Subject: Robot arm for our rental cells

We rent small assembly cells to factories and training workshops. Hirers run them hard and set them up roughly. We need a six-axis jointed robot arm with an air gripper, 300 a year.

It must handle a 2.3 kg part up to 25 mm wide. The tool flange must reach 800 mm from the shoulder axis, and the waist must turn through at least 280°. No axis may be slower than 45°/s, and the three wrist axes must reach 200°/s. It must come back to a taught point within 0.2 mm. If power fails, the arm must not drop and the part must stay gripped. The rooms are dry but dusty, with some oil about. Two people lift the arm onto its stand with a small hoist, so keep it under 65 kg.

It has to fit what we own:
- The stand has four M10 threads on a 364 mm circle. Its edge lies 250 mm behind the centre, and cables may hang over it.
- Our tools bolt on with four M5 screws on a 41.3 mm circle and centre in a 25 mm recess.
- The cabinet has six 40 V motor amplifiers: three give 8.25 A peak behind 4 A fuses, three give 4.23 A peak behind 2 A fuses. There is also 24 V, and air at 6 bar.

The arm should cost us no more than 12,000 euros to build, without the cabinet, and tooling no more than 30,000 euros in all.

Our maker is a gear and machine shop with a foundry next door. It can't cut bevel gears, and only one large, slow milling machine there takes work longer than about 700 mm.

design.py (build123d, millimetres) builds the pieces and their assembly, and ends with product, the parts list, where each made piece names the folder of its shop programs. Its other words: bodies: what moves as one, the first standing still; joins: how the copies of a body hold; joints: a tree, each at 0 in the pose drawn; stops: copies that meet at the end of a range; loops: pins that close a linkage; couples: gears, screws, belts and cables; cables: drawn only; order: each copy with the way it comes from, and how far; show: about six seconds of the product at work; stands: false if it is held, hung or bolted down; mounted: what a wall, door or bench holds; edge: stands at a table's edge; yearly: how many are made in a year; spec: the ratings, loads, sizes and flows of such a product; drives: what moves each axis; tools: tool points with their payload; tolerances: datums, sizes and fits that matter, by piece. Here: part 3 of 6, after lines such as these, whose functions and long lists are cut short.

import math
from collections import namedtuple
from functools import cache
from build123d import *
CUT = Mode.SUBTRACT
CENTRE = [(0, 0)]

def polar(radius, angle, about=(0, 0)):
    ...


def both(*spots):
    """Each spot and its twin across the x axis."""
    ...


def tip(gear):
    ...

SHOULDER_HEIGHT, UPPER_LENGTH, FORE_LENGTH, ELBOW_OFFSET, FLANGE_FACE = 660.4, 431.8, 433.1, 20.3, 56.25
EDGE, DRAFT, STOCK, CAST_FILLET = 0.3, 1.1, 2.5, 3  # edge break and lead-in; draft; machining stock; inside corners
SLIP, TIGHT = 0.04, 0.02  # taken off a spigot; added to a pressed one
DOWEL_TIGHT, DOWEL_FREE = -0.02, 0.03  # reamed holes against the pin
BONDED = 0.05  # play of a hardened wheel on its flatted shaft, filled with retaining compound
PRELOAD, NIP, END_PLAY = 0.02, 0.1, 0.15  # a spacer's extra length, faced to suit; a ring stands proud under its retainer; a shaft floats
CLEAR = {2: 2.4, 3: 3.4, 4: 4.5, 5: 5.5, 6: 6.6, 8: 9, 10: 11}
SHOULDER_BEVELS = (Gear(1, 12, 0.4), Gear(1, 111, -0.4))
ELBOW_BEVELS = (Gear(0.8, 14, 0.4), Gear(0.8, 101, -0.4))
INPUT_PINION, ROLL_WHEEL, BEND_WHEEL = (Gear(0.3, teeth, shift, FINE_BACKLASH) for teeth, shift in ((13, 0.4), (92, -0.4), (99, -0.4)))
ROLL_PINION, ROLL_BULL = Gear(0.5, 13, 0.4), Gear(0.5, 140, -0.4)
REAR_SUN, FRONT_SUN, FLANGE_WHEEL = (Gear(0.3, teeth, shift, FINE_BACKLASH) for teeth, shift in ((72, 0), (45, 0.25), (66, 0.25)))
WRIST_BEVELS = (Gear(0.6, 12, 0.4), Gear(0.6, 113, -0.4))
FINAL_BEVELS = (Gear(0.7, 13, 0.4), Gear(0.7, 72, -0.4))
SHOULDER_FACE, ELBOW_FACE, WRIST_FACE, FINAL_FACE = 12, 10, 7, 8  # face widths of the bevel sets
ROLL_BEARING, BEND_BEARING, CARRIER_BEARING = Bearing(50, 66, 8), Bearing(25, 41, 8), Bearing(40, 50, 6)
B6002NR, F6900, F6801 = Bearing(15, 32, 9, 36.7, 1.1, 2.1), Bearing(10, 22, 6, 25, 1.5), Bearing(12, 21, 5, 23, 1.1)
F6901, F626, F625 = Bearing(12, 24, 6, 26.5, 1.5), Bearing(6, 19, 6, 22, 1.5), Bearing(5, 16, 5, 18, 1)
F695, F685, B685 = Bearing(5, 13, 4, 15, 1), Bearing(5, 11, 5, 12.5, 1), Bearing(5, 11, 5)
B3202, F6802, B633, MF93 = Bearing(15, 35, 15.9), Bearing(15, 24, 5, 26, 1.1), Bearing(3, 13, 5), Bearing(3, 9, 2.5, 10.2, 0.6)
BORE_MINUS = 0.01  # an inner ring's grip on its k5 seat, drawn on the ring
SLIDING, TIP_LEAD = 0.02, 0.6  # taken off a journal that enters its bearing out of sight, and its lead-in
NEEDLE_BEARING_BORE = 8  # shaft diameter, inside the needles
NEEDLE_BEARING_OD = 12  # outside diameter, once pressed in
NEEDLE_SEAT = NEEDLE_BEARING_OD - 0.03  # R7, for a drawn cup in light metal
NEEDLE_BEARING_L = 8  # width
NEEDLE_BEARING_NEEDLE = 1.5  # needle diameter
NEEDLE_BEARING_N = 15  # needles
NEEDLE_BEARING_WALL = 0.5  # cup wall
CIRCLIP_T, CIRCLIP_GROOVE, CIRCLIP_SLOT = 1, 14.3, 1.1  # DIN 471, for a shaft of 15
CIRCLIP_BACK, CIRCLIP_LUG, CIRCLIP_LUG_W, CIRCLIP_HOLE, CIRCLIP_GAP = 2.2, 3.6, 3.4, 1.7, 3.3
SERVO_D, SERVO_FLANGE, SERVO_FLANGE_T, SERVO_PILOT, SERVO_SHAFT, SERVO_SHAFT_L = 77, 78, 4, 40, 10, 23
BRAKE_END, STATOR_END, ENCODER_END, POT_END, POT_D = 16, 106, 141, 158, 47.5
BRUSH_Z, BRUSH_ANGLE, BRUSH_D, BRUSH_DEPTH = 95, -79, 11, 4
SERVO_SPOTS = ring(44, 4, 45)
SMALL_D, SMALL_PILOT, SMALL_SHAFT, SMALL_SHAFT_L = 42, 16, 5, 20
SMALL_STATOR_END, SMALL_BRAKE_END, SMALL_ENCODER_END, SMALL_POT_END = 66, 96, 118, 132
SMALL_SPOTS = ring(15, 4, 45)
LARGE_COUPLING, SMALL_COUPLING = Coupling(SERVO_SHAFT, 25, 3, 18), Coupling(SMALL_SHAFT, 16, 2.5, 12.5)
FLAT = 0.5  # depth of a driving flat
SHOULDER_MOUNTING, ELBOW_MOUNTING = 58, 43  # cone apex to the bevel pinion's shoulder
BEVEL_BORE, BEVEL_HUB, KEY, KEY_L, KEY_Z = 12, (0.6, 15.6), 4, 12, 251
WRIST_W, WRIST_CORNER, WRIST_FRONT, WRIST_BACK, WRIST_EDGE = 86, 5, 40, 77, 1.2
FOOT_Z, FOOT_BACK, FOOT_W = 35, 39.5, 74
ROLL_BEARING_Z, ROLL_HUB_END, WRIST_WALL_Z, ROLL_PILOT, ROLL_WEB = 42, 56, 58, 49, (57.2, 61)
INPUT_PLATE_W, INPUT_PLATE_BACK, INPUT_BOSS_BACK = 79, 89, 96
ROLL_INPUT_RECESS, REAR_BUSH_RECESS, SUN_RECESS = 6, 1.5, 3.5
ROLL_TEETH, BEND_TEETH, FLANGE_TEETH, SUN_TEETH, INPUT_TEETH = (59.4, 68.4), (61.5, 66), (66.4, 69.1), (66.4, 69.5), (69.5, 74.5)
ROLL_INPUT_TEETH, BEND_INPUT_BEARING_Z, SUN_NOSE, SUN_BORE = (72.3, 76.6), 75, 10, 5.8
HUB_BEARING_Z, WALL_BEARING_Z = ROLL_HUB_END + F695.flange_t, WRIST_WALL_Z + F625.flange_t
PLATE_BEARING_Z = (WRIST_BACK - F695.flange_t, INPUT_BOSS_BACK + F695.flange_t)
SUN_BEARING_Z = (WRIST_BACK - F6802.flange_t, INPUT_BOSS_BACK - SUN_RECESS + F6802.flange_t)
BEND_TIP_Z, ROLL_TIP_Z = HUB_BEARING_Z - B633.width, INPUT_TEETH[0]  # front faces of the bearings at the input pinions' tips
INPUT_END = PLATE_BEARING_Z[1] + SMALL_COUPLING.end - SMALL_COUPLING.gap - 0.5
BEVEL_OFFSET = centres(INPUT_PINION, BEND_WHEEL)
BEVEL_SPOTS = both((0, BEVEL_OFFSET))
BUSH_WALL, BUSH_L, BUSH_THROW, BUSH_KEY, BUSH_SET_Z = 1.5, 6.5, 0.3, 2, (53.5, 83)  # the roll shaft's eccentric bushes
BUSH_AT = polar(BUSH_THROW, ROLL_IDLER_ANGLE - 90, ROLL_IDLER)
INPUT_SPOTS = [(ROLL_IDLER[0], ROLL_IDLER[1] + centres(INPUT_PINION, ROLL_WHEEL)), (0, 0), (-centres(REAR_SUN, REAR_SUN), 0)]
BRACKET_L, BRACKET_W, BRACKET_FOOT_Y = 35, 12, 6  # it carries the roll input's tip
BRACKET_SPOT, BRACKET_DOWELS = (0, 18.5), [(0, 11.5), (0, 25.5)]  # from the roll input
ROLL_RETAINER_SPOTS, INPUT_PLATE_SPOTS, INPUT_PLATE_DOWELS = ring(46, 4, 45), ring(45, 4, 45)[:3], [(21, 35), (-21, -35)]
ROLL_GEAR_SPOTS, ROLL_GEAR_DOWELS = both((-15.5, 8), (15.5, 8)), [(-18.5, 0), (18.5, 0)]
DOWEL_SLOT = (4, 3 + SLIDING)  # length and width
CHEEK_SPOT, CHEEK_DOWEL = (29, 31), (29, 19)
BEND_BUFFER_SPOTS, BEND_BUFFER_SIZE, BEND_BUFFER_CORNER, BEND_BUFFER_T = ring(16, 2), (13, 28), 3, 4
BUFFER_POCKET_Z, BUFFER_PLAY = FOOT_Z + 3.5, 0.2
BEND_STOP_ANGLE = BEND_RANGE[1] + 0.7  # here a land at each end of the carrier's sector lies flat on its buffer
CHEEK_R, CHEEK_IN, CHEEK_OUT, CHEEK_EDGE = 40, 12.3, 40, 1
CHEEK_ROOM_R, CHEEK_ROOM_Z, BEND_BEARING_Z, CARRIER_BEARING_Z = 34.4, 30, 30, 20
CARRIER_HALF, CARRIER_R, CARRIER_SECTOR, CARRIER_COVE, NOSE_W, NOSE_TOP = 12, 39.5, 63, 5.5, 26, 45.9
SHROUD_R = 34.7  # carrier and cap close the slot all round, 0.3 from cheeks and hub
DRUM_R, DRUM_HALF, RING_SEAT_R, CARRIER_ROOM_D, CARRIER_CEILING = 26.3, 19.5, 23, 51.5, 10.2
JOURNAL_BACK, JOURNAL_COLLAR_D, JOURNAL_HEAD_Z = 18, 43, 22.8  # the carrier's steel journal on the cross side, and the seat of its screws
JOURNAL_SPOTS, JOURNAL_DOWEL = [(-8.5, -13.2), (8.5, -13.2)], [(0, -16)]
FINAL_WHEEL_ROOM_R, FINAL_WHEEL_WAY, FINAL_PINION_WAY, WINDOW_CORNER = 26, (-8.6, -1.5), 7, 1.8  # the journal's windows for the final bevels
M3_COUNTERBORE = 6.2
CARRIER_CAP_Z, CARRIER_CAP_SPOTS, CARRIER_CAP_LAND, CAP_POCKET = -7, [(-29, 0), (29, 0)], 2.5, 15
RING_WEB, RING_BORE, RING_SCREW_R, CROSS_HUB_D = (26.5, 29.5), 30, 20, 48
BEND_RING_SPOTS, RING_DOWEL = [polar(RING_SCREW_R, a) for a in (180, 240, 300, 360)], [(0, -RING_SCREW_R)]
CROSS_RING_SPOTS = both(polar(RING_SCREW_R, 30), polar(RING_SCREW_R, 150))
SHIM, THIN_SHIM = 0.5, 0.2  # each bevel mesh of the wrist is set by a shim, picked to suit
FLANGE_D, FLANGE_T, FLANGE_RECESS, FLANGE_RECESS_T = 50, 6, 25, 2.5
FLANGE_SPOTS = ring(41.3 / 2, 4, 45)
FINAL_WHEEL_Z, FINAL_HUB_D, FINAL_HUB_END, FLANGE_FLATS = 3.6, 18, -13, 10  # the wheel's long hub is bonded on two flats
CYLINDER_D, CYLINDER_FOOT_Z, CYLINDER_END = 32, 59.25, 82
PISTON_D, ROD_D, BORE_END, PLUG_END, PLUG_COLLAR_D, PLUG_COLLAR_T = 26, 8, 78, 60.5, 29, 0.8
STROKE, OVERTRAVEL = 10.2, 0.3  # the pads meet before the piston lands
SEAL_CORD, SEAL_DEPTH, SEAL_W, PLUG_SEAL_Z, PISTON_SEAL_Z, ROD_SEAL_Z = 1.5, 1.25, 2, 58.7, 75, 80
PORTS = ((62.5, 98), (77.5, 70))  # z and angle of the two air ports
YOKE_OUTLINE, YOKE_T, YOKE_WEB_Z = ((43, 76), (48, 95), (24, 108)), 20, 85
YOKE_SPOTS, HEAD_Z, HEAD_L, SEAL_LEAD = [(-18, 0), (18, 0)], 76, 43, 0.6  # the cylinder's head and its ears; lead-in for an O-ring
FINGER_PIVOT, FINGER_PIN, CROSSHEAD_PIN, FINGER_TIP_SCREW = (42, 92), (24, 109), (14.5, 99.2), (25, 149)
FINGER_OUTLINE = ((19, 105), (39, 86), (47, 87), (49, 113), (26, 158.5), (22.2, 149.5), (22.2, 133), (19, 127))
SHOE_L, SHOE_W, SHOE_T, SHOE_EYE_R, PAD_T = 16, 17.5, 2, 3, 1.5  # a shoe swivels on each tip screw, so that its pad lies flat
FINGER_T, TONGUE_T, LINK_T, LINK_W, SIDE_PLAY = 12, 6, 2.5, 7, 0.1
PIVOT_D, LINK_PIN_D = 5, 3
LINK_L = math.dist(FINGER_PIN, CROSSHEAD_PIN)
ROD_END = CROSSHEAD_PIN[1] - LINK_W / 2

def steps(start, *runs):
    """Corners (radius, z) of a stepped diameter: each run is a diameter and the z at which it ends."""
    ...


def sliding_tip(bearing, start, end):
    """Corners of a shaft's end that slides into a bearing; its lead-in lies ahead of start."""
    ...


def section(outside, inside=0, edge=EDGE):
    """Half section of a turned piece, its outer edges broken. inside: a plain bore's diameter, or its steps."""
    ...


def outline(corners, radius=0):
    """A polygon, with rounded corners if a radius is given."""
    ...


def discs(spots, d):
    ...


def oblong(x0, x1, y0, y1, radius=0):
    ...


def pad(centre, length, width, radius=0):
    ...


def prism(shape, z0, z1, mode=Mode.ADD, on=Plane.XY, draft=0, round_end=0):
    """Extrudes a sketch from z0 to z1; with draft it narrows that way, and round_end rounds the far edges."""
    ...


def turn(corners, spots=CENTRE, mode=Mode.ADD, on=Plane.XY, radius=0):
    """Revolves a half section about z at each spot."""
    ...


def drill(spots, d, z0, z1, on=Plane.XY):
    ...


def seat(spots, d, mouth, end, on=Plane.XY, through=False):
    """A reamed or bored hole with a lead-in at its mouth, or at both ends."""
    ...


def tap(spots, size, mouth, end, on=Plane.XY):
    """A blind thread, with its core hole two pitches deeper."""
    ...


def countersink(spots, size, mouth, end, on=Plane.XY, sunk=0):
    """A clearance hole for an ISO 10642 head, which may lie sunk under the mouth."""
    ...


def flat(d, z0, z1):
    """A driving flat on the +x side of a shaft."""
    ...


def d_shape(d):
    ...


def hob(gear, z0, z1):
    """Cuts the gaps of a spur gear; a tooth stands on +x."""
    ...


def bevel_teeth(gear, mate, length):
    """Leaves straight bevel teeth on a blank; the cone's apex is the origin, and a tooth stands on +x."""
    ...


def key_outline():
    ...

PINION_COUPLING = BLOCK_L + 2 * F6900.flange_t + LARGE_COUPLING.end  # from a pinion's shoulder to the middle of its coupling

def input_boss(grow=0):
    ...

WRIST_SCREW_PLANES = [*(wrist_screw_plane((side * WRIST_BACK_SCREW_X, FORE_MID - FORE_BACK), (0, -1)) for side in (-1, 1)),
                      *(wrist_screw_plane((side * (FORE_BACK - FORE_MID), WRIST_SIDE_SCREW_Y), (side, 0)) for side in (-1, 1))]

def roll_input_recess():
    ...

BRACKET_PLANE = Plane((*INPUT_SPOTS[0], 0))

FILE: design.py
def make_input_plate():
    with BuildPart() as plate:
        prism(pad((0, 0), INPUT_PLATE_W - 0.1, INPUT_PLATE_W - 0.1, 6.5), WRIST_BACK, INPUT_PLATE_BACK)
        prism(input_boss(), INPUT_PLATE_BACK, INPUT_BOSS_BACK)
        prism(roll_input_recess(), WRIST_BACK, WRIST_BACK + ROLL_INPUT_RECESS, CUT)
        seat(INPUT_SPOTS[:1], F695.od, INPUT_BOSS_BACK, WRIST_BACK + ROLL_INPUT_RECESS)
        seat(INPUT_SPOTS[2:], F695.od, WRIST_BACK, INPUT_BOSS_BACK, through=True)
        drill(CENTRE, F6802.flange_d + 1, INPUT_BOSS_BACK, INPUT_BOSS_BACK - SUN_RECESS)
        seat(CENTRE, F6802.od, WRIST_BACK, INPUT_BOSS_BACK - SUN_RECESS)
        tap([BRACKET_SPOT], 4, WRIST_BACK, WRIST_BACK + 10, BRACKET_PLANE)
        seat(BRACKET_DOWELS, 3 + DOWEL_FREE / 3, WRIST_BACK, WRIST_BACK + 6, BRACKET_PLANE)
        seat([BUSH_AT], F695.od + 2 * BUSH_WALL, WRIST_BACK, WRIST_BACK + REAR_BUSH_RECESS + BUSH_L)
        drill([BUSH_AT], CLEAR[3], WRIST_BACK, INPUT_PLATE_BACK)
        drill([(BUSH_AT[0], BUSH_SET_Z[1])], 3, -BUSH_AT[1], WRIST_W / 2, Plane.XZ)
        countersink(INPUT_PLATE_SPOTS, 4, INPUT_PLATE_BACK, WRIST_BACK)
        seat(INPUT_PLATE_DOWELS, 3 + DOWEL_FREE / 3, WRIST_BACK, INPUT_PLATE_BACK)
        for plane in WRIST_SCREW_PLANES:
            tap(CENTRE, 4, 0, -13, plane)
    return plate.part


def make_tip_bracket():
    """Reaches round the roll input's pinion from the input plate and carries its tip."""
    arm_back = ROLL_TIP_Z + MF93.width - MF93.flange_t
    with BuildPart() as bracket:
        with BuildSketch(Plane.XY.offset(ROLL_TIP_Z)):
            with Locations((0, (BRACKET_L - BRACKET_W) / 2)):
                SlotOverall(BRACKET_L, BRACKET_W, rotation=90)
        extrude(amount=WRIST_BACK - ROLL_TIP_Z)
        prism(oblong(-BRACKET_W, BRACKET_W, -BRACKET_W, BRACKET_FOOT_Y), arm_back, WRIST_BACK, CUT)
        seat(CENTRE, MF93.od, arm_back, ROLL_TIP_Z)
        seat(BRACKET_DOWELS, 3 + DOWEL_TIGHT, WRIST_BACK, ROLL_TIP_Z)
        countersink([BRACKET_SPOT], 4, ROLL_TIP_Z, WRIST_BACK)
    return bracket.part


def bush_blank(bearing):
    return section(steps(0, (bearing.od + 2 * BUSH_WALL - SLIP / 2, BUSH_L)), BUSH_KEY - 0.1, 0.15)


def eccentric_bush(bearing):
    """Both are turned alike with a hex key until the roll mesh has no play, and locked by set screws."""
    with BuildPart() as bush:
        turn(bush_blank(bearing))
        seat([(BUSH_THROW, 0)], bearing.od, 0, bearing.width - bearing.flange_t + 0.4)
        prism(hexagon(BUSH_KEY), 0, BUSH_L, CUT)
    return bush.part


def make_front_bush():
    return eccentric_bush(F625)


def make_rear_bush():
    return eccentric_bush(F695)


ROLL_GEAR_FRONT = ROLL_BEARING_Z + ROLL_BEARING.width
BEND_TIP_LIP_D = B633.od - 2  # hub and roll gear close on that bearing's outer ring only
ROLL_HUB = section(steps(FOOT_Z, (109.5, FOOT_BACK), (ROLL_BEARING.bore + 4, ROLL_BEARING_Z), (ROLL_BEARING.bore, ROLL_GEAR_FRONT - 1))
                   + steps(ROLL_GEAR_FRONT - 0.4, (ROLL_PILOT - SLIP / 2, ROLL_HUB_END)),
                   steps(FOOT_Z, (0, BEND_TIP_Z - 1.5), (BEND_TIP_LIP_D, BEND_TIP_Z), (B633.od, ROLL_HUB_END)))
CHEEK_SPOTS = both(CHEEK_SPOT, (-CHEEK_SPOT[0], CHEEK_SPOT[1]))
CHEEK_DOWELS = both(CHEEK_DOWEL, (-CHEEK_DOWEL[0], CHEEK_DOWEL[1]))


def bend_buffer_outline(spot=(0, 0), grow=0):
    return pad(spot, *(side + 2 * grow for side in BEND_BUFFER_SIZE), BEND_BUFFER_CORNER + grow)


def buffer_pockets():
    return Sketch() + [bend_buffer_outline(spot, BUFFER_PLAY) for spot in BEND_BUFFER_SPOTS]


@cache
def make_bend_buffer():
    """Urethane, 95 Shore A. The bend axis lands on it if it overruns. The cheeks hold its ends down in the roll hub."""
    with BuildPart() as buffer:
        prism(bend_buffer_outline(), 0, BEND_BUFFER_T)
    return buffer.part


def make_roll_hub():
    with BuildPart() as hub:
        turn(ROLL_HUB)
        prism(pad((0, 0), FOOT_W, 2 * CHEEK_OUT, 2), FOOT_Z, ROLL_HUB_END, Mode.INTERSECT)
        seat(BEVEL_SPOTS, F695.od, ROLL_HUB_END, ROLL_HUB_END - F695.width)
        seat(BEVEL_SPOTS, NEEDLE_SEAT, FOOT_Z, ROLL_HUB_END)
        prism(buffer_pockets(), FOOT_Z, BUFFER_POCKET_Z, CUT)
        countersink(CHEEK_SPOTS, 4, FOOT_BACK, FOOT_Z)
        seat(CHEEK_DOWELS, 3 + DOWEL_TIGHT, FOOT_Z, FOOT_BACK)
        tap(ROLL_GEAR_SPOTS, 3, ROLL_HUB_END, ROLL_HUB_END - 9)
        seat(ROLL_GEAR_DOWELS, 3 + DOWEL_TIGHT, ROLL_HUB_END, ROLL_HUB_END - 7)
    return hub.part


# A cup round the bend and flange wheels. Its nose alone bears, on the roll bearing's inner ring; its web stands clear of the hub and keeps its three bearings in.
ROLL_GEAR_BLANK = section(steps(ROLL_GEAR_FRONT, (ROLL_BEARING.bore + 3.8, ROLL_TEETH[0]), (tip(ROLL_BULL), ROLL_TEETH[1])),
                          steps(ROLL_GEAR_FRONT, (ROLL_PILOT, ROLL_WEB[0]), (BEND_TIP_LIP_D, ROLL_WEB[1]), (64.5, ROLL_TEETH[1])))


def roll_gear_slots():
    """The pilot centres the gear; its dowels only drive it, by the flanks of radial slots."""
    with BuildSketch() as slots:
        with Locations(*ROLL_GEAR_DOWELS):
            SlotOverall(*DOWEL_SLOT)
    return slots.sketch


def make_roll_gear():
    with BuildPart() as gear:
        turn(ROLL_GEAR_BLANK)
        drill(BEVEL_SPOTS, F695.od - 0.5, *ROLL_WEB)
        countersink(ROLL_GEAR_SPOTS, 3, ROLL_WEB[1], ROLL_WEB[0])
        prism(roll_gear_slots(), *ROLL_WEB, CUT)
        hob(ROLL_BULL, *ROLL_TEETH)
    return gear.part


SMALL_SHOULDER = 7.2  # bears on an F695's inner ring only
ROLL_PINION_TEETH = (WALL_BEARING_Z, INPUT_TEETH[0])
ROLL_SHAFT_BEARING_Z = PLATE_BEARING_Z[0] + REAR_BUSH_RECESS
ROLL_SHAFT = section(sliding_tip(F625, WALL_BEARING_Z - F625.width + TIP_LEAD, WALL_BEARING_Z)
                     + steps(WALL_BEARING_Z, (tip(ROLL_PINION), ROLL_PINION_TEETH[1]), (F695.bore, ROLL_SHAFT_BEARING_Z + F695.width)))


def make_roll_shaft():
    with BuildPart() as shaft:
        turn(ROLL_SHAFT)
        flat(F695.bore, INPUT_TEETH[0], INPUT_PLATE_BACK)
        hob(ROLL_PINION, *ROLL_PINION_TEETH)
    return shaft.part


D_PILOT = F695.bore - 2 * FLAT - 0.1  # drilled before the D is broached
ROLL_WHEEL_BLANK = section(steps(ROLL_PINION_TEETH[1], (10, ROLL_INPUT_TEETH[0]), (tip(ROLL_WHEEL), ROLL_INPUT_TEETH[1]), (SMALL_SHOULDER, ROLL_SHAFT_BEARING_Z - END_PLAY)), D_PILOT, 0.15)
BEND_WHEEL_BLANK = section(steps(HUB_BEARING_Z, (SMALL_SHOULDER, HUB_BEARING_Z + 1), (10, BEND_TEETH[0]), (tip(BEND_WHEEL), BEND_TEETH[1])), D_PILOT, 0.15)
FLANGE_WHEEL_BLANK = section(steps(HUB_BEARING_Z, (SMALL_SHOULDER, HUB_BEARING_Z + 1), (10, FLANGE_TEETH[0]), (tip(FLANGE_WHEEL), FLANGE_TEETH[1])), D_PILOT, 0.15)
# The rear sun is a sleeve that runs in two bearings in the input plate, between its shoulder and a circlip. The front sun sits on its nose, and the bend input runs inside it.
REAR_SUN_BLANK = section(steps(SUN_TEETH[0], (SUN_NOSE, SUN_TEETH[1]), (tip(REAR_SUN), INPUT_TEETH[1]), (F6802.bore + 2.5, SUN_BEARING_Z[0]), (F6802.bore, SUN_BEARING_Z[1]),
                               (CIRCLIP_GROOVE, SUN_BEARING_Z[1] + CIRCLIP_SLOT), (F6802.bore, INPUT_BOSS_BACK)),
                         steps(SUN_TEETH[0], (SUN_BORE, BEND_INPUT_BEARING_Z - 0.5), (B685.od + SLIP / 2, INPUT_BOSS_BACK)), 0.15)
FRONT_SUN_BLANK = section(steps(SUN_TEETH[0], (tip(FRONT_SUN), SUN_TEETH[1])), SUN_NOSE - 2 * FLAT - 0.1, 0.15)


def small_wheel(blank, gear, teeth, shaft_d, play):
    """A spur wheel for a shaft with a flat."""
    with BuildPart() as wheel:
        turn(blank)
        prism(d_shape(shaft_d + play), ROLL_HUB_END, INPUT_PLATE_BACK, CUT)
        hob(gear, *teeth)
    return wheel.part


def make_roll_wheel():
    return small_wheel(ROLL_WHEEL_BLANK, ROLL_WHEEL, ROLL_INPUT_TEETH, F695.bore, BONDED)


def make_bend_wheel():
    return small_wheel(BEND_WHEEL_BLANK, BEND_WHEEL, BEND_TEETH, F695.bore, BONDED)


def make_flange_wheel():
    return small_wheel(FLANGE_WHEEL_BLANK, FLANGE_WHEEL, FLANGE_TEETH, F695.bore, BONDED)


def make_front_sun():
    return small_wheel(FRONT_SUN_BLANK, FRONT_SUN, SUN_TEETH, SUN_NOSE, -TIGHT)


def make_rear_sun():
    with BuildPart() as sun:
        turn(REAR_SUN_BLANK)
        flat(SUN_NOSE, *SUN_TEETH)
        hob(REAR_SUN, *INPUT_TEETH)
    return sun.part


RUN_OUT_D, RUN_OUT_L, INPUT_FLARE, INPUT_COLLAR = 3.3, 2, 2.8, 6.2  # the neck behind an input pinion, for the hob, flares into its shank


def pinion_input(nose, teeth, *shank):
    """A slim pinion between two bearings, so that its teeth stay parallel under load and bear on their whole face."""
    return section(nose + steps(teeth[0], (tip(INPUT_PINION), teeth[1]), (RUN_OUT_D, teeth[1] + RUN_OUT_L))
                   + steps(teeth[1] + RUN_OUT_L + INPUT_FLARE, *shank, (SMALL_SHAFT, INPUT_END)), edge=0.2)


ROLL_INPUT = pinion_input(sliding_tip(MF93, ROLL_TIP_Z, ROLL_INPUT_TEETH[0]), ROLL_INPUT_TEETH, (INPUT_COLLAR, PLATE_BEARING_Z[0] + ROLL_INPUT_RECESS))
BEND_INPUT = pinion_input(sliding_tip(B633, BEND_TIP_Z, HUB_BEARING_Z + 0.5) + steps(BEND_TEETH[0] - RUN_OUT_L, (RUN_OUT_D, BEND_TEETH[0])), BEND_TEETH,
                          (B685.bore, BEND_INPUT_BEARING_Z + B685.width), (INPUT_COLLAR, PLATE_BEARING_Z[1] - F685.width))
FLANGE_INPUT = section(steps(INPUT_TEETH[0], (tip(REAR_SUN), INPUT_TEETH[1]), (SMALL_SHOULDER, PLATE_BEARING_Z[0]), (F695.bore, INPUT_END)), edge=0.2)


def input_shaft(blank, gear, teeth):
    with BuildPart() as shaft:
        turn(blank)
        hob(gear, *teeth)
    return shaft.part


def make_roll_input():
    return input_shaft(ROLL_INPUT, INPUT_PINION, ROLL_INPUT_TEETH)


def make_bend_input():
    return input_shaft(BEND_INPUT, INPUT_PINION, BEND_TEETH)


def make_flange_input():
    return input_shaft(FLANGE_INPUT, REAR_SUN, INPUT_TEETH)


# ---- Bend and flange
CHEEK_SOLE = Plane((0, FOOT_Z, 0), x_dir=(1, 0, 0), z_dir=(0, -1, 0))
BEND_SIDE, CROSS_SIDE = Plane(Rot(-90, 0, 0)), Plane(Rot(90, 0, 0) * Rot(0, 0, 180))  # along the bend axis, y toward the forearm


def cheek():
    """Half of the wrist's barrel: a cup on a waisted foot."""
    with BuildPart() as cup:
        with BuildSketch(mode=Mode.PRIVATE) as side:
            with BuildLine():
                waist, ankle = polar(CHEEK_R, 20), (FOOT_W / 2, FOOT_Z - 5)
                ThreePointArc((-waist[0], waist[1]), (0, -CHEEK_R), waist)
                flank = [TangentArc(waist, ankle, tangent=polar(1, 110)).edge(), Line(ankle, (FOOT_W / 2, FOOT_Z)).edge()]
                mirror(flank, Plane.YZ)
                Line((-FOOT_W / 2, FOOT_Z), (FOOT_W / 2, FOOT_Z))
            make_face()
        prism(side.sketch, CHEEK_IN, CHEEK_OUT)
        chamfer(cup.edges().group_by(Axis.Z)[-1], CHEEK_EDGE)
        drill(CENTRE, 2 * CHEEK_ROOM_R, CHEEK_IN, CHEEK_ROOM_Z)
        prism(pad((0, FOOT_Z), 11, 12), CHEEK_IN, CHEEK_ROOM_Z, CUT)  # way of the bevel pinion
        tap([(side * CHEEK_SPOT[0], CHEEK_SPOT[1]) for side in (-1, 1)], 4, 0, 9, CHEEK_SOLE)
        seat([(side * CHEEK_DOWEL[0], CHEEK_DOWEL[1]) for side in (-1, 1)], 3 + DOWEL_FREE, 0, 5, CHEEK_SOLE)
    return cup.part


def make_bend_cheek():
    floor = BEND_BEARING_Z + BEND_BEARING.width
    with BuildPart() as cup:
        add(cheek())
        seat(CENTRE, BEND_BEARING.od, CHEEK_ROOM_Z, floor)
        drill(CENTRE, BEND_BEARING.od - 5, floor, floor + 0.5)
        drill(CENTRE, 14, floor, CHEEK_OUT)
    return cup.part


def make_cross_cheek():
    floor = CHEEK_OUT - F626.width + F626.flange_t
    with BuildPart() as cup:
        add(cheek())
        drill(CENTRE, CROSS_HUB_D + 2, CHEEK_ROOM_Z, floor)
        seat(CENTRE, F626.od, floor, CHEEK_OUT)
    return cup.part


def carrier_underside():
    """Where the carrier is cut flat for its cap."""
    return oblong(-CARRIER_R, CARRIER_R, -DRUM_HALF, RING_WEB[0])


def make_bend_carrier():
    ends = (-90 - CARRIER_SECTOR, -90 + CARRIER_SECTOR)
    with BuildPart() as carrier:
        with BuildSketch(mode=Mode.PRIVATE) as sector:  # closes the slot between the cheeks
            Circle(CARRIER_R)
            add(outline([(0, 0), *(polar(3 * CARRIER_R, angle) for angle in ends)]), mode=Mode.INTERSECT)
            add(discs([polar(SHROUD_R + CARRIER_COVE, angle) for angle in ends], 2 * CARRIER_COVE), mode=CUT)
            for side in (-1, 1):  # lands for the buffers
                add(Rot(0, 0, 90 + side * BEND_STOP_ANGLE) * oblong(BUFFER_POCKET_Z - BEND_BUFFER_T, CARRIER_R, -CARRIER_R, CARRIER_R), mode=CUT)
            add(oblong(-NOSE_W / 2, NOSE_W / 2, -NOSE_TOP, 0))
            Circle(SHROUD_R)
            fillet([v for v in sector.vertices() if -NOSE_TOP + 1 < v.Y < -1 and abs(v.X) < NOSE_W], CARRIER_COVE)
        prism(sector.sketch, -CARRIER_HALF, CARRIER_HALF, on=BEND_SIDE)
        turn(section(steps(-DRUM_HALF, (2 * DRUM_R, DRUM_HALF), (2 * RING_SEAT_R, RING_WEB[0]),
                           (RING_BORE - SLIP, RING_WEB[1]), (BEND_BEARING.bore, BEND_BEARING_Z + BEND_BEARING.width)), edge=0), on=BEND_SIDE)
        chamfer(carrier.edges().group_by(Axis.Y)[-1], EDGE)
        prism(carrier_underside(), -CARRIER_R, CARRIER_CAP_Z, CUT)
        drill(CENTRE, CARRIER_ROOM_D, -CARRIER_R, CARRIER_CEILING)
        seat(CENTRE, F6901.od, CARRIER_CEILING, CARRIER_CEILING + F6901.width - 1)
        seat(CENTRE, F6801.od, NOSE_TOP, CARRIER_CEILING)
        tap(CARRIER_CAP_SPOTS, 3, CARRIER_CAP_Z, CARRIER_CAP_Z + 9)
        tap(BEND_RING_SPOTS, 3, RING_WEB[0], RING_WEB[0] - 6, BEND_SIDE)
        seat(RING_DOWEL, 3 + DOWEL_TIGHT, RING_WEB[0], RING_WEB[0] - 8, BEND_SIDE)
        drill(CENTRE, JOURNAL_COLLAR_D, DRUM_HALF, JOURNAL_BACK, CROSS_SIDE)
        tap(JOURNAL_SPOTS, 3, JOURNAL_BACK, JOURNAL_BACK - 6, CROSS_SIDE)
        seat(JOURNAL_DOWEL, 3 + DOWEL_TIGHT, JOURNAL_BACK, JOURNAL_BACK - 4.5, CROSS_SIDE)
    return carrier.part


# Side thrust toward the cross cheek goes from the journal's collar through its shim and bearing, the cross wheel and the cheek's flanged bearing.
# That shim is picked last, so that the carrier has no end play between the cheeks. The bearing is pressed into the cross wheel, which turns
# under the load, and slides onto the journal.
JOURNAL_SHOULDER, JOURNAL_END = CARRIER_BEARING_Z - THIN_SHIM, CARRIER_BEARING_Z + CARRIER_BEARING.width
CARRIER_JOURNAL = section(steps(JOURNAL_BACK, (JOURNAL_COLLAR_D - SLIP / 2, JOURNAL_SHOULDER), (CARRIER_BEARING.bore - SLIDING, JOURNAL_END)))


def journal_windows():
    """Outlines, and the levels that they reach: they follow the final wheel's rim in steps, and the last lets the pinion through."""
    wide, narrow = (math.sqrt(FINAL_WHEEL_ROOM_R**2 - z**2) for z in (CARRIER_BEARING_Z, JOURNAL_HEAD_Z))
    return [(oblong(-DRUM_R, DRUM_R, *FINAL_WHEEL_WAY, WINDOW_CORNER), CARRIER_BEARING_Z), (oblong(-wide, wide, *FINAL_WHEEL_WAY, WINDOW_CORNER), JOURNAL_HEAD_Z),
            (oblong(-narrow, narrow, FINAL_WHEEL_WAY[0], FINAL_PINION_WAY, WINDOW_CORNER), JOURNAL_END + 0.5)]


def make_carrier_journal():
    """A closed ring that goes on once the final wheel is in the carrier."""
    with BuildPart() as journal:
        turn(CARRIER_JOURNAL)
        for window, level in journal_windows():
            prism(window, JOURNAL_BACK, level, CUT)
        drill(JOURNAL_SPOTS, CLEAR[3], JOURNAL_BACK, JOURNAL_END)
        drill(JOURNAL_SPOTS, M3_COUNTERBORE, JOURNAL_HEAD_Z, JOURNAL_END)
        seat(JOURNAL_DOWEL, 3 + DOWEL_FREE, JOURNAL_BACK, JOURNAL_END)
    return journal.part


def cap_pocket():
    return pad((0, 0), 46, FINAL_HUB_D + 2, 5.5)


def cap_screw_seats():
    """Only as wide as the heads: both rims of the cap stay whole, and close the cheeks' gear rooms."""
    with BuildSketch() as seats:
        for x, y in CARRIER_CAP_SPOTS:
            SlotCenterPoint((math.copysign(SHROUD_R, x), y), (x, y), M3_COUNTERBORE)
    return seats.sketch


def make_carrier_cap():
    with BuildPart() as cap:
        prism(discs(CENTRE, 2 * SHROUD_R), -CARRIER_HALF, CARRIER_HALF, on=BEND_SIDE)
        split(bisect_by=Plane.XY.offset(CARRIER_CAP_Z), keep=Keep.BOTTOM)
        prism(cap_pocket(), CARRIER_CAP_Z - CAP_POCKET, CARRIER_CAP_Z, CUT)
        drill(CARRIER_CAP_SPOTS, CLEAR[3], -SHROUD_R, CARRIER_CAP_Z)
        prism(cap_screw_seats(), -SHROUD_R, CARRIER_CAP_Z - CARRIER_CAP_LAND, CUT)
    return cap.part


FINAL_SHANK, CROSS_HUB_END = 8, CHEEK_OUT - F626.width - SHIM
CROSS_HUB = section(steps(RING_WEB[0], (RING_BORE - SLIP / 2, RING_WEB[1]), (CROSS_HUB_D, CROSS_HUB_END)), FINAL_SHANK - 2 * FLAT - 0.1, 0.15)


def make_cross_hub():
    with BuildPart() as hub:
        turn(CROSS_HUB)
        prism(d_shape(FINAL_SHANK - TIGHT), RING_WEB[0], CHEEK_OUT, CUT)
        drill(CROSS_RING_SPOTS, 3, RING_WEB[1], CHEEK_OUT)
    return hub.part


FLANGE_BEARING_Z = (CARRIER_CEILING - F6901.flange_t, NOSE_TOP + F6801.flange_t)
FLANGE_SPACER = section(steps(FLANGE_BEARING_Z[0] + F6901.width, (14.6, FLANGE_BEARING_Z[1] - F6801.width)), F6801.bore + 0.1, 0.1)  # faced to its carrier's length


def make_flange_spacer():
    with BuildPart() as spacer:
        turn(FLANGE_SPACER)
    return spacer.part


FLANGE_SHAFT_END, FINAL_WHEEL_BACK = FINAL_HUB_END + 0.5, FLANGE_BEARING_Z[0] - THIN_SHIM
FLANGE_FLATS_END = FINAL_WHEEL_BACK + 0.5
TOOL_FLANGE = section(steps(FLANGE_SHAFT_END, (F6801.bore, FLANGE_BEARING_Z[1]), (14.6, FLANGE_FACE - FLANGE_T), (FLANGE_D, FLANGE_FACE)),
                      steps(FLANGE_SHAFT_END, (0, FLANGE_FACE - FLANGE_RECESS_T), (FLANGE_RECESS, FLANGE_FACE)))


def make_tool_flange():
    """Its face takes tools on four M5, PCD 41.3, and a 25 H7 recess."""
    with BuildPart() as flange:
        turn(TOOL_FLANGE)
        for side in (-1, 1):
            prism(oblong(side * FLANGE_FLATS / 2, side * FLANGE_FLATS, -6, 6), FLANGE_SHAFT_END, FLANGE_FLATS_END, CUT)
        tap(CENTRE, 5, FLANGE_SHAFT_END, FLANGE_SHAFT_END + 10)
        drill(FLANGE_SPOTS, 5, FLANGE_FACE - FLANGE_T, FLANGE_FACE)
    return flange.part


# ---- Gripper
def groove(d, z, root):
    """Steps of a diameter up to and through an O-ring's groove at z."""
    return (d, z - SEAL_W / 2), (root, z + SEAL_W / 2)


SEAL_ROOT, PLUG_COLLAR_Z = PISTON_D - 2 * SEAL_DEPTH, FLANGE_FACE + PLUG_COLLAR_T
CYLINDER = section(steps(FLANGE_FACE, (FLANGE_D, CYLINDER_FOOT_Z), (CYLINDER_D, HEAD_Z), (HEAD_L + 6, CYLINDER_END)),
                   [*steps(FLANGE_FACE, (PLUG_COLLAR_D + 0.1, PLUG_COLLAR_Z)), (PISTON_D / 2 + SEAL_LEAD, PLUG_COLLAR_Z),
                    *steps(PLUG_COLLAR_Z + SEAL_LEAD, (PISTON_D, BORE_END), *groove(ROD_D, ROD_SEAL_Z, ROD_D + 2 * SEAL_DEPTH), (ROD_D, CYLINDER_END))], 0.1)
CYLINDER_PLUG = section(steps(FLANGE_FACE - FLANGE_RECESS_T + 0.2, (FLANGE_RECESS - SLIP, FLANGE_FACE), (PLUG_COLLAR_D, PLUG_COLLAR_Z),
                              *groove(PISTON_D - SLIP, PLUG_SEAL_Z, SEAL_ROOT), (PISTON_D - SLIP, PLUG_END)), edge=0.1)
PISTON = section(steps(PLUG_END + STROKE + OVERTRAVEL, (12, PISTON_SEAL_Z - 2), *groove(PISTON_D - 0.1, PISTON_SEAL_Z, SEAL_ROOT), (PISTON_D - 0.1, PISTON_SEAL_Z + 2),
                       (12, BORE_END), (ROD_D - 0.06, ROD_END - SEAL_LEAD)) + [(ROD_D / 2 - 0.03 - SEAL_LEAD, ROD_END)], edge=0.1)
PORT_PLANES = [Plane((*polar(CYLINDER_D / 2 - 0.5, angle), z), x_dir=(0, 0, 1), z_dir=(*polar(1, angle), 0)) for z, angle in PORTS]


def make_gripper_cylinder():
    with BuildPart() as cylinder:
        turn(CYLINDER)
        with BuildSketch(mode=Mode.PRIVATE) as head:
            Circle(CYLINDER_D / 2)
            RectangleRounded(HEAD_L, YOKE_T, 2)
            fillet([v for v in head.vertices() if 1 < abs(v.X) < CYLINDER_D / 2], 3.5)
        prism(discs(CENTRE, FLANGE_D) - head.sketch, HEAD_Z, CYLINDER_END, CUT)
        drill(FLANGE_SPOTS, CLEAR[5], FLANGE_FACE, CYLINDER_FOOT_Z)
        drill(YOKE_SPOTS, 3, HEAD_Z, CYLINDER_END)
        for plane in PORT_PLANES:
            drill(CENTRE, 6.2, 1, 0, plane)
            tap(CENTRE, 3, 0, -4.6, plane)  # it opens into the bore
    return cylinder.part


def make_cylinder_plug():
    with BuildPart() as plug:
        turn(CYLINDER_PLUG)
    return plug.part


def make_piston():
    with BuildPart() as piston:
        turn(PISTON)
        tap(CENTRE, 3, ROD_END, ROD_END - 6.5)
    return piston.part


def make_yoke():
    with BuildPart() as yoke:
        prism(outline([*YOKE_OUTLINE, *((-x, z) for x, z in YOKE_OUTLINE[::-1])], 2), -YOKE_T / 2, YOKE_T / 2, on=Plane.XZ)
        prism(pad((0, 0), HEAD_L + 0.1, 2 * YOKE_T), FLANGE_FACE, CYLINDER_END, CUT)
        prism(pad((0, 0), 3 * FLANGE_D, FINGER_T + 2 * SIDE_PLAY), YOKE_WEB_Z, 2 * YOKE_WEB_Z, CUT)
        drill(CENTRE, ROD_D + 1, CYLINDER_END, YOKE_WEB_Z)
        countersink(YOKE_SPOTS, 3, YOKE_WEB_Z, CYLINDER_END)
        seat([(side * FINGER_PIVOT[0], FINGER_PIVOT[1]) for side in (-1, 1)], PIVOT_D + DOWEL_TIGHT, -YOKE_T / 2, YOKE_T / 2, Plane.XZ)
    return yoke.part


def make_crosshead():
    with BuildPart() as crosshead:
        with BuildSketch():
            SlotCenterToCenter(2 * CROSSHEAD_PIN[0], LINK_W)
        extrude(amount=TONGUE_T / 2, both=True)
        seat([(-CROSSHEAD_PIN[0], 0), (CROSSHEAD_PIN[0], 0)], LINK_PIN_D + DOWEL_FREE, TONGUE_T / 2, -TONGUE_T / 2)
        drill(CENTRE, CLEAR[3], -LINK_W, LINK_W, Plane.XZ)
    return crosshead.part


@cache
def make_link():
    with BuildPart() as link:
        with BuildSketch():
            SlotCenterPoint((LINK_L / 2, 0), (LINK_L, 0), LINK_W)
        extrude(amount=LINK_T)
        drill([(0, 0), (LINK_L, 0)], LINK_PIN_D + DOWEL_TIGHT, 0, LINK_T)
    return link.part


@cache
def make_finger():
    half = FINGER_T / 2
    with BuildPart() as finger:
        with BuildSketch() as side:
            add(outline(FINGER_OUTLINE))
            for corner in FINGER_OUTLINE:  # the inside corner behind the pad takes the cutter
                fillet(side.vertices().sort_by_distance(corner)[0], 6 if corner == FINGER_OUTLINE[-2] else 2)
        extrude(amount=half, both=True)
        with BuildSketch(mode=Mode.PRIVATE) as relief:  # the links lie on both sides of a tongue
            SlotCenterPoint(CROSSHEAD_PIN, FINGER_PIN, LINK_W + 5)
        for side in (-1, 1):
            prism(relief.sketch, side * TONGUE_T / 2, side * half, CUT)
        seat([FINGER_PIVOT], PIVOT_D + DOWEL_FREE, half, -half)
        seat([FINGER_PIN], LINK_PIN_D + DOWEL_FREE, TONGUE_T / 2, -half)
        drill([FINGER_TIP_SCREW], LINK_PIN_D + DOWEL_FREE, -half, half)
    return finger.part


SHOE_FACE, SHOE_GAP = -SHOE_EYE_R - SHOE_T, FINGER_T + 2 * SIDE_PLAY

@cache
def make_pad_shoe():
    with BuildPart() as shoe:
        with BuildSketch() as side:
            add(oblong(SHOE_FACE, -SHOE_EYE_R, -SHOE_L / 2, SHOE_L / 2))
            add(oblong(SHOE_FACE, 0, -SHOE_EYE_R, SHOE_EYE_R))
            fillet([v for v in side.vertices() if abs(v.X + SHOE_EYE_R) < 1e-6 and abs(v.Y) < SHOE_L / 2 - 1], 2.8)
            Circle(SHOE_EYE_R)
        extrude(amount=SHOE_W / 2, both=True)
        prism(oblong(-SHOE_EYE_R, SHOE_L, -SHOE_L, SHOE_L), -SHOE_GAP / 2, SHOE_GAP / 2, CUT)
        drill(CENTRE, LINK_PIN_D + DOWEL_FREE, 0, SHOE_W / 2)
        drill(CENTRE, 2, -SHOE_W / 2, 0)
    return shoe.part


# ---- Bought: fasteners
HEX_KEY = {3: 2.5, 4: 3, 5: 4, 6: 5, 8: 6}
SMALL_KEY = {2: 1.3, 3: 2, 4: 2.5, 5: 3, 6: 4, 8: 5}


def hexagon(across):
    with BuildSketch() as shape:
        RegularPolygon(across / 2, 6, major_radius=False)
    return shape.sketch


def shank(size, length):
    return [(0, -length), (0.38 * size, -length), (size / 2, 0.12 * size - length)]


@cache
def make_cap_screw(size, length):
    head = {3: 5.5, 4: 7, 5: 8.5, 6: 10, 8: 13}[size] / 2
    with BuildPart() as screw:
        turn([*shank(size, length), (size / 2, 0), (head, 0), (head, 0.9 * size), (head - 0.1 * size, size), (0, size)])
        prism(hexagon(HEX_KEY[size]), 0.45 * size, size, CUT)
    return screw.part


@cache
def make_button_screw(size, length):
    head, height = 0.95 * size, 0.55 * size
    with BuildPart() as screw:
        with BuildSketch(Plane.XZ):
            with BuildLine():
                Polyline((0.4 * size, height), (0, height), *shank(size, length), (size / 2, 0), (head, 0), (head, 0.08 * size))
                RadiusArc((head, 0.08 * size), (0.4 * size, height), -size)
            make_face()
        revolve(axis=Axis.Z)
        prism(hexagon(SMALL_KEY[size]), 0.2 * size, height, CUT)
    return screw.part


@cache
def make_sunk_screw(size, length):
    with BuildPart() as screw:
        turn([*shank(size, length), (size / 2, -0.62 * size), (1.12 * size, 0), (0, 0)])
        prism(hexagon(SMALL_KEY[size]), -0.44 * size, 0, CUT)
    return screw.part


@cache
def make_set_screw(size, length):
    with BuildPart() as screw:
        turn([*shank(size, length), (size / 2, 0), (0, 0)])
        prism(hexagon(size / 2), -size / 2, 0, CUT)
    return screw.part


@cache
def make_tip_screw():
    """A shoulder screw; z runs from its thread toward its head."""
    with BuildPart() as screw:
        turn(section(steps(-2.6, (2, 0), (LINK_PIN_D, 15), (5, 17)), edge=0.15))
        prism(hexagon(2), 15.5, 17, CUT)
    return screw.part


@cache
def make_hex_bolt(size, length):
    with BuildPart() as bolt:
        turn([*shank(size, length), (size / 2, 0), (0.93 * size, 0), (0.93 * size, 0.55 * size), (0.78 * size, 0.64 * size), (0, 0.64 * size)])
        prism(hexagon(1.6 * size), -length, size, Mode.INTERSECT)
    return bolt.part


@cache
def make_washer(bore, d, thickness):
    with BuildPart() as washer:
        turn(section(steps(0, (d, thickness)), bore, edge=0))
    return washer.part


@cache
def make_dowel(d, length):
    with BuildPart() as dowel:
        turn(section(steps(0, (d, length))))
    return dowel.part


@cache
def make_key():
    with BuildPart() as key:
        prism(key_outline(), 0, KEY)
    return key.part


def make_circlip():
    inner, across = CIRCLIP_GROOVE / 2, (CIRCLIP_GAP + CIRCLIP_LUG_W) / 2
    with BuildPart() as clip:
        with BuildSketch() as shape:
            with Locations((0, 0.2 * CIRCLIP_BACK)):
                Circle(inner + 0.8 * CIRCLIP_BACK)  # off centre: the ring thins toward its lugs
            with Locations((-across, -0.6 * inner), (across, -0.6 * inner)):
                Rectangle(CIRCLIP_LUG_W, inner + CIRCLIP_LUG, align=(Align.CENTER, Align.MAX))
            Circle(inner + CIRCLIP_LUG, mode=Mode.INTERSECT)
            Circle(inner, mode=CUT)
            Rectangle(CIRCLIP_GAP, inner + 2 * CIRCLIP_LUG, align=(Align.CENTER, Align.MAX), mode=CUT)
            fillet(shape.vertices(), 0.15 * CIRCLIP_BACK)
            below = math.sqrt((inner + CIRCLIP_LUG - CIRCLIP_HOLE) ** 2 - across**2)
            with Locations((-across, -below), (across, -below)):
                Circle(CIRCLIP_HOLE / 2, mode=CUT)  # for the pliers
        extrude(amount=CIRCLIP_T)
    return clip.part


@cache
def make_o_ring(bore):
    with BuildPart() as seal:
        Torus((bore + SEAL_CORD) / 2, SEAL_CORD / 2)
    return seal.part


def race(bearing, gap):
    """Steps of the face between a bearing's rings."""
    across, w = bearing.od - bearing.bore, bearing.width
    land = bearing.bore + 0.32 * across + gap
    return (land, 0.3 * w - gap / 2), (bearing.bore + 0.6 * across + gap, 0.7 * w + gap / 2), land


@cache
def make_inner_ring(bearing):
    first, ridge, land = race(bearing, 0)
    with BuildPart() as inner:
        turn(section(steps(0, first, ridge, (land, bearing.width)), edge=0))
        seat(CENTRE, bearing.bore - BORE_MINUS, 0, bearing.width, through=True)
    return inner.part


@cache
def make_outer_ring(bearing):
    first, track, land = race(bearing, 0.08)
    face, w = bearing.od - 0.3 * (bearing.od - bearing.bore), bearing.width
    flange = [run for run in ((bearing.od, bearing.flange_z), (bearing.flange_d, bearing.flange_z + bearing.flange_t)) if run[1]]
    with BuildPart() as outer:
        turn(section(steps(0, *flange, (bearing.od, w)), steps(0, (face, 0.3), first, track, (land, w - 0.3), (face, w)), edge=0))
        chamfer([e for e in outer.edges().filter_by(GeomType.CIRCLE) if abs(2 * e.radius - bearing.od) < 1e-6 and not 0.1 < e.arc_center.Z < w - 0.1], EDGE)
    return outer.part


def make_needle_bearing_cup():
    with BuildPart() as cup:
        Cylinder(NEEDLE_BEARING_OD / 2, NEEDLE_BEARING_L)
        fillet(cup.edges().filter_by(GeomType.CIRCLE), 0.8 * NEEDLE_BEARING_WALL)  # drawn and rolled over
        Cylinder(NEEDLE_BEARING_OD / 2 - NEEDLE_BEARING_WALL, NEEDLE_BEARING_L - 2 * NEEDLE_BEARING_WALL, mode=Mode.SUBTRACT)
        Cylinder(NEEDLE_BEARING_BORE / 2 + 0.2 * NEEDLE_BEARING_NEEDLE, NEEDLE_BEARING_L, mode=Mode.SUBTRACT)  # the lips keep the cage in
    return Pos(0, 0, NEEDLE_BEARING_L / 2) * cup.part


def make_needle_bearing_needles():
    middle, room = (NEEDLE_BEARING_BORE + NEEDLE_BEARING_NEEDLE) / 2, NEEDLE_BEARING_L - 2 * NEEDLE_BEARING_WALL
    with BuildPart() as needles:
        Cylinder(middle + 0.25 * NEEDLE_BEARING_NEEDLE, room - 0.2)  # the cage
        Cylinder(middle - 0.2 * NEEDLE_BEARING_NEEDLE, room, mode=Mode.SUBTRACT)
        with PolarLocations(middle, NEEDLE_BEARING_N):
            Cylinder(NEEDLE_BEARING_NEEDLE / 2 - 0.01, room - 0.4 * NEEDLE_BEARING_NEEDLE - 0.6)
    return Pos(0, 0, NEEDLE_BEARING_L / 2) * needles.part


# ---- Bought: lapped bevel sets, their backs ground to the mounting distance
def bevel_pinion(pair, face, collar, *shank, driving=None):
    """collar and shank: diameters, each with the z at which it ends. driving: the number of the shank's run that has a flat."""
    pinion, wheel = pair
    heel = wheel.module * wheel.teeth / 2
    with BuildPart() as gear:
        turn(section(steps(heel - face, (tip(pinion) + 1, heel), collar), edge=0))
        bevel_teeth(pinion, wheel, collar[1])
        for k, ((_, start), (d, end)) in enumerate(zip((collar, *shank), shank)):
            prism(d_shape(d) if k == driving else discs(CENTRE, d), start, end)
    return gear.part


def arm_bevel_pinion(pair, face, mounting):
    return bevel_pinion(pair, face, (F6900.bore + 2.2, mounting), (F6900.bore, mounting + PINION_COUPLING - LARGE_COUPLING.gap - 1))


def arm_bevel_wheel(pair, face):
    pinion, wheel = pair
    heel, pitch_z = wheel.module * wheel.teeth / 2, pinion.module * pinion.teeth / 2
    with BuildPart() as gear:
        turn([(0, pitch_z + 2), (heel - face, pitch_z + 2), (heel - face, 1), (heel, 1), (heel, pitch_z + 5), (heel - 4, pitch_z + 7.5), (0, pitch_z + 7.5)])
        bevel_teeth(wheel, pinion, BEVEL_HUB[1])
        prism(discs(CENTRE, 20), *BEVEL_HUB)
        drill(CENTRE, BEVEL_BORE, *BEVEL_HUB)
        prism(oblong(0, BEVEL_BORE / 2 + 1.8, -KEY / 2, KEY / 2), *BEVEL_HUB, CUT)
    return gear.part


def make_shoulder_bevel_wheel():
    return arm_bevel_wheel(SHOULDER_BEVELS, SHOULDER_FACE)


def make_elbow_bevel_wheel():
    return arm_bevel_wheel(ELBOW_BEVELS, ELBOW_FACE)


def make_shoulder_bevel_pinion():
    return arm_bevel_pinion(SHOULDER_BEVELS, SHOULDER_FACE, SHOULDER_MOUNTING)


def make_elbow_bevel_pinion():
    return arm_bevel_pinion(ELBOW_BEVELS, ELBOW_FACE, ELBOW_MOUNTING)


@cache
def make_wrist_bevel_pinion():
    return bevel_pinion(WRIST_BEVELS, WRIST_FACE, (NEEDLE_BEARING_BORE - 0.2, FOOT_Z), (NEEDLE_BEARING_BORE, HUB_BEARING_Z - F695.width), (F695.bore, HUB_BEARING_Z),
                        (F695.bore, BEND_TEETH[1]), driving=2)


@cache
def make_wrist_bevel_ring():
    pinion, wheel = WRIST_BEVELS
    heel, (front, back) = wheel.module * wheel.teeth / 2, (z - BEVEL_OFFSET for z in RING_WEB)
    with BuildPart() as gear:
        turn([(RING_BORE / 2, front), *steps(front, (CARRIER_BEARING.od - 3, front - 0.5), (CARRIER_BEARING.od, 4)), (heel - WRIST_FACE, 4), (heel - WRIST_FACE, 1),
              (heel, 1), (heel, 7), (heel - WRIST_FACE, back), (RING_BORE / 2, back)])
        countersink(CROSS_RING_SPOTS, 3, front, back)
        countersink(BEND_RING_SPOTS, 3, back, front)
        drill(RING_DOWEL, 3 + DOWEL_FREE, front, back)
        bevel_teeth(wheel, pinion, back)
    return gear.part


def make_final_bevel_pinion():
    return bevel_pinion(FINAL_BEVELS, FINAL_FACE, (FINAL_SHANK + 2.2, RING_WEB[0]), (FINAL_SHANK, CROSS_HUB_END), (F626.bore, CHEEK_OUT), driving=0)


def make_final_bevel_wheel():
    pinion, wheel = FINAL_BEVELS
    heel, back = wheel.module * wheel.teeth / 2, FINAL_WHEEL_BACK
    with BuildPart() as gear:
        turn([(0, FINAL_WHEEL_Z), (heel - FINAL_FACE, FINAL_WHEEL_Z), (heel - FINAL_FACE, 1), (heel, 1), (heel, back - 0.5), (9, back - 0.5), (9, back), (0, back)])
        bevel_teeth(wheel, pinion, back)
        prism(discs(CENTRE, FINAL_HUB_D), FINAL_HUB_END, FINAL_WHEEL_Z)
        with BuildSketch(Plane.XY.offset(FINAL_HUB_END)):
            Circle((F6801.bore + BONDED) / 2)
            Rectangle(FLANGE_FLATS + BONDED, 2 * F6801.bore, mode=Mode.INTERSECT)
        extrude(amount=back - FINAL_HUB_END, mode=CUT)
    return gear.part


# ---- Bought: servo units
@cache
def make_servo_brake():
    with BuildPart() as brake:
        turn(section(steps(-2.5, (SERVO_PILOT - SLIP, 0), (100, SERVO_FLANGE_T), (SERVO_D, BRAKE_END)), SERVO_SHAFT + 0.06))
        prism(pad((0, 0), SERVO_FLANGE, SERVO_FLANGE), -3, BRAKE_END, Mode.INTERSECT)
        drill(SERVO_SPOTS, CLEAR[5], 0, SERVO_FLANGE_T)
    return brake.part


def facing(angle, radius):
    """A plane that looks outward from a round case; its y is the case's z."""
    return Plane((*polar(radius, angle), 0), x_dir=(*polar(1, angle + 90), 0), z_dir=(*polar(1, angle), 0))


BRUSH_PLANES = [facing(BRUSH_ANGLE + 45 * k, SERVO_D / 2) for k in range(8)]


@cache
def make_servo_stator():
    with BuildPart() as stator:
        turn(section(steps(BRAKE_END, (SERVO_D, STATOR_END)), steps(BRAKE_END, (50, STATOR_END - 6), (SERVO_SHAFT + 0.06, STATOR_END))))
        for plane in BRUSH_PLANES:
            drill([(0, BRUSH_Z)], BRUSH_D, 1, -BRUSH_DEPTH, plane)
    return stator.part


@cache
def make_servo_brush_cap():
    with BuildPart() as cap:
        turn(section(steps(0, (BRUSH_D - 0.2, BRUSH_DEPTH - 0.8))))
        prism(pad((0, 0), 1.2, BRUSH_D), BRUSH_DEPTH / 2, BRUSH_DEPTH, CUT)
    return cap.part


@cache
def make_servo_encoder():
    with BuildPart() as encoder:
        turn(section(steps(STATOR_END, (SERVO_D, ENCODER_END)), edge=0.6))
        prism(oblong(-10.5, 10.5, STATOR_END + 2, POT_END), 1, -5, CUT, facing(BRUSH_ANGLE, SERVO_D / 2))
    return encoder.part


@cache
def make_servo_potentiometer():
    with BuildPart() as pot:
        turn(section(steps(ENCODER_END, (POT_D - 5, ENCODER_END + 3), (POT_D, POT_END)), edge=0.6))
        strap = facing(BRUSH_ANGLE, SERVO_D / 2)
        prism(oblong(-6, 6, ENCODER_END - 20, ENCODER_END + 1.5), -5, -3.5, on=strap)
        prism(oblong(-6, 6, ENCODER_END, ENCODER_END + 1.5), -20, -5, on=strap)
    return pot.part


@cache
def make_servo_rotor():
    with BuildPart() as rotor:
        turn(section(steps(-SERVO_SHAFT_L, (SERVO_SHAFT, BRAKE_END + 0.05), (16, BRAKE_END + 6), (48, BRUSH_Z - 10), (28, STATOR_END - 6.05), (SERVO_SHAFT, STATOR_END - 1))))
        flat(SERVO_SHAFT, -SERVO_SHAFT_L, -8)
    return rotor.part


@cache
def make_small_stator():
    with BuildPart() as stator:
        turn(section(steps(-2, (SMALL_PILOT - SLIP, 0), (SMALL_D, SMALL_STATOR_END)), steps(-2, (SMALL_SHAFT + 0.06, 8), (27, SMALL_STATOR_END))))
        drill(SMALL_SPOTS, 3, 0, 6)
    return stator.part


@cache
def make_small_brake():
    with BuildPart() as brake:
        turn(section(steps(SMALL_STATOR_END, (SMALL_D, SMALL_BRAKE_END)), SMALL_SHAFT + 0.06))
    return brake.part


@cache
def make_small_encoder():
    with BuildPart() as encoder:
        turn(section(steps(SMALL_BRAKE_END, (SMALL_D, SMALL_ENCODER_END))))
        drill(CENTRE, SMALL_SHAFT + 0.06, SMALL_BRAKE_END, SMALL_BRAKE_END + 10)
    return encoder.part


@cache
def make_small_potentiometer():
    with BuildPart() as pot:
        turn(section(steps(SMALL_ENCODER_END, (22, SMALL_POT_END))))
    return pot.part


@cache
def make_small_rotor():
    with BuildPart() as rotor:
        turn(section(steps(-SMALL_SHAFT_L, (SMALL_SHAFT, 8.05), (9, 11), (26, SMALL_STATOR_END - 12), (14, SMALL_STATOR_END - 0.05), (SMALL_SHAFT, SMALL_BRAKE_END + 9))))
    return rotor.part


@cache
def make_coupling_hub(size):
    """Half of a flexible clamp coupling: slit collar and clamp screw."""
    r, collar, jaw = size.d / 2, (size.gap + size.end) / 2, 1.3 - size.gap
    with BuildPart() as hub:
        turn(section(steps(jaw, (size.d, size.end - 0.5), (size.bore + 2.2, size.end)), steps(jaw, (r, size.gap), (size.bore, size.end)), edge=0))
        for side in (-1, 1):
            prism(oblong(-0.15 * side, 2 * r * side, -0.15 * side, 2 * r * side), -size.gap, size.gap, CUT)
        prism(oblong(0, r, -0.4, 0.4), collar - 1, size.end, CUT)
        prism(oblong(0, r, -r, r), collar - 1.6, collar - 1, CUT)
        head = ((r + size.bore / 2) / 2, (collar + size.end) / 2 - 0.7)
        turn(section(steps(0.3 * r, (0.27 * size.d, r)), 0.23 * size.d, edge=0), [head], CUT, Plane.XZ)
    return hub.part
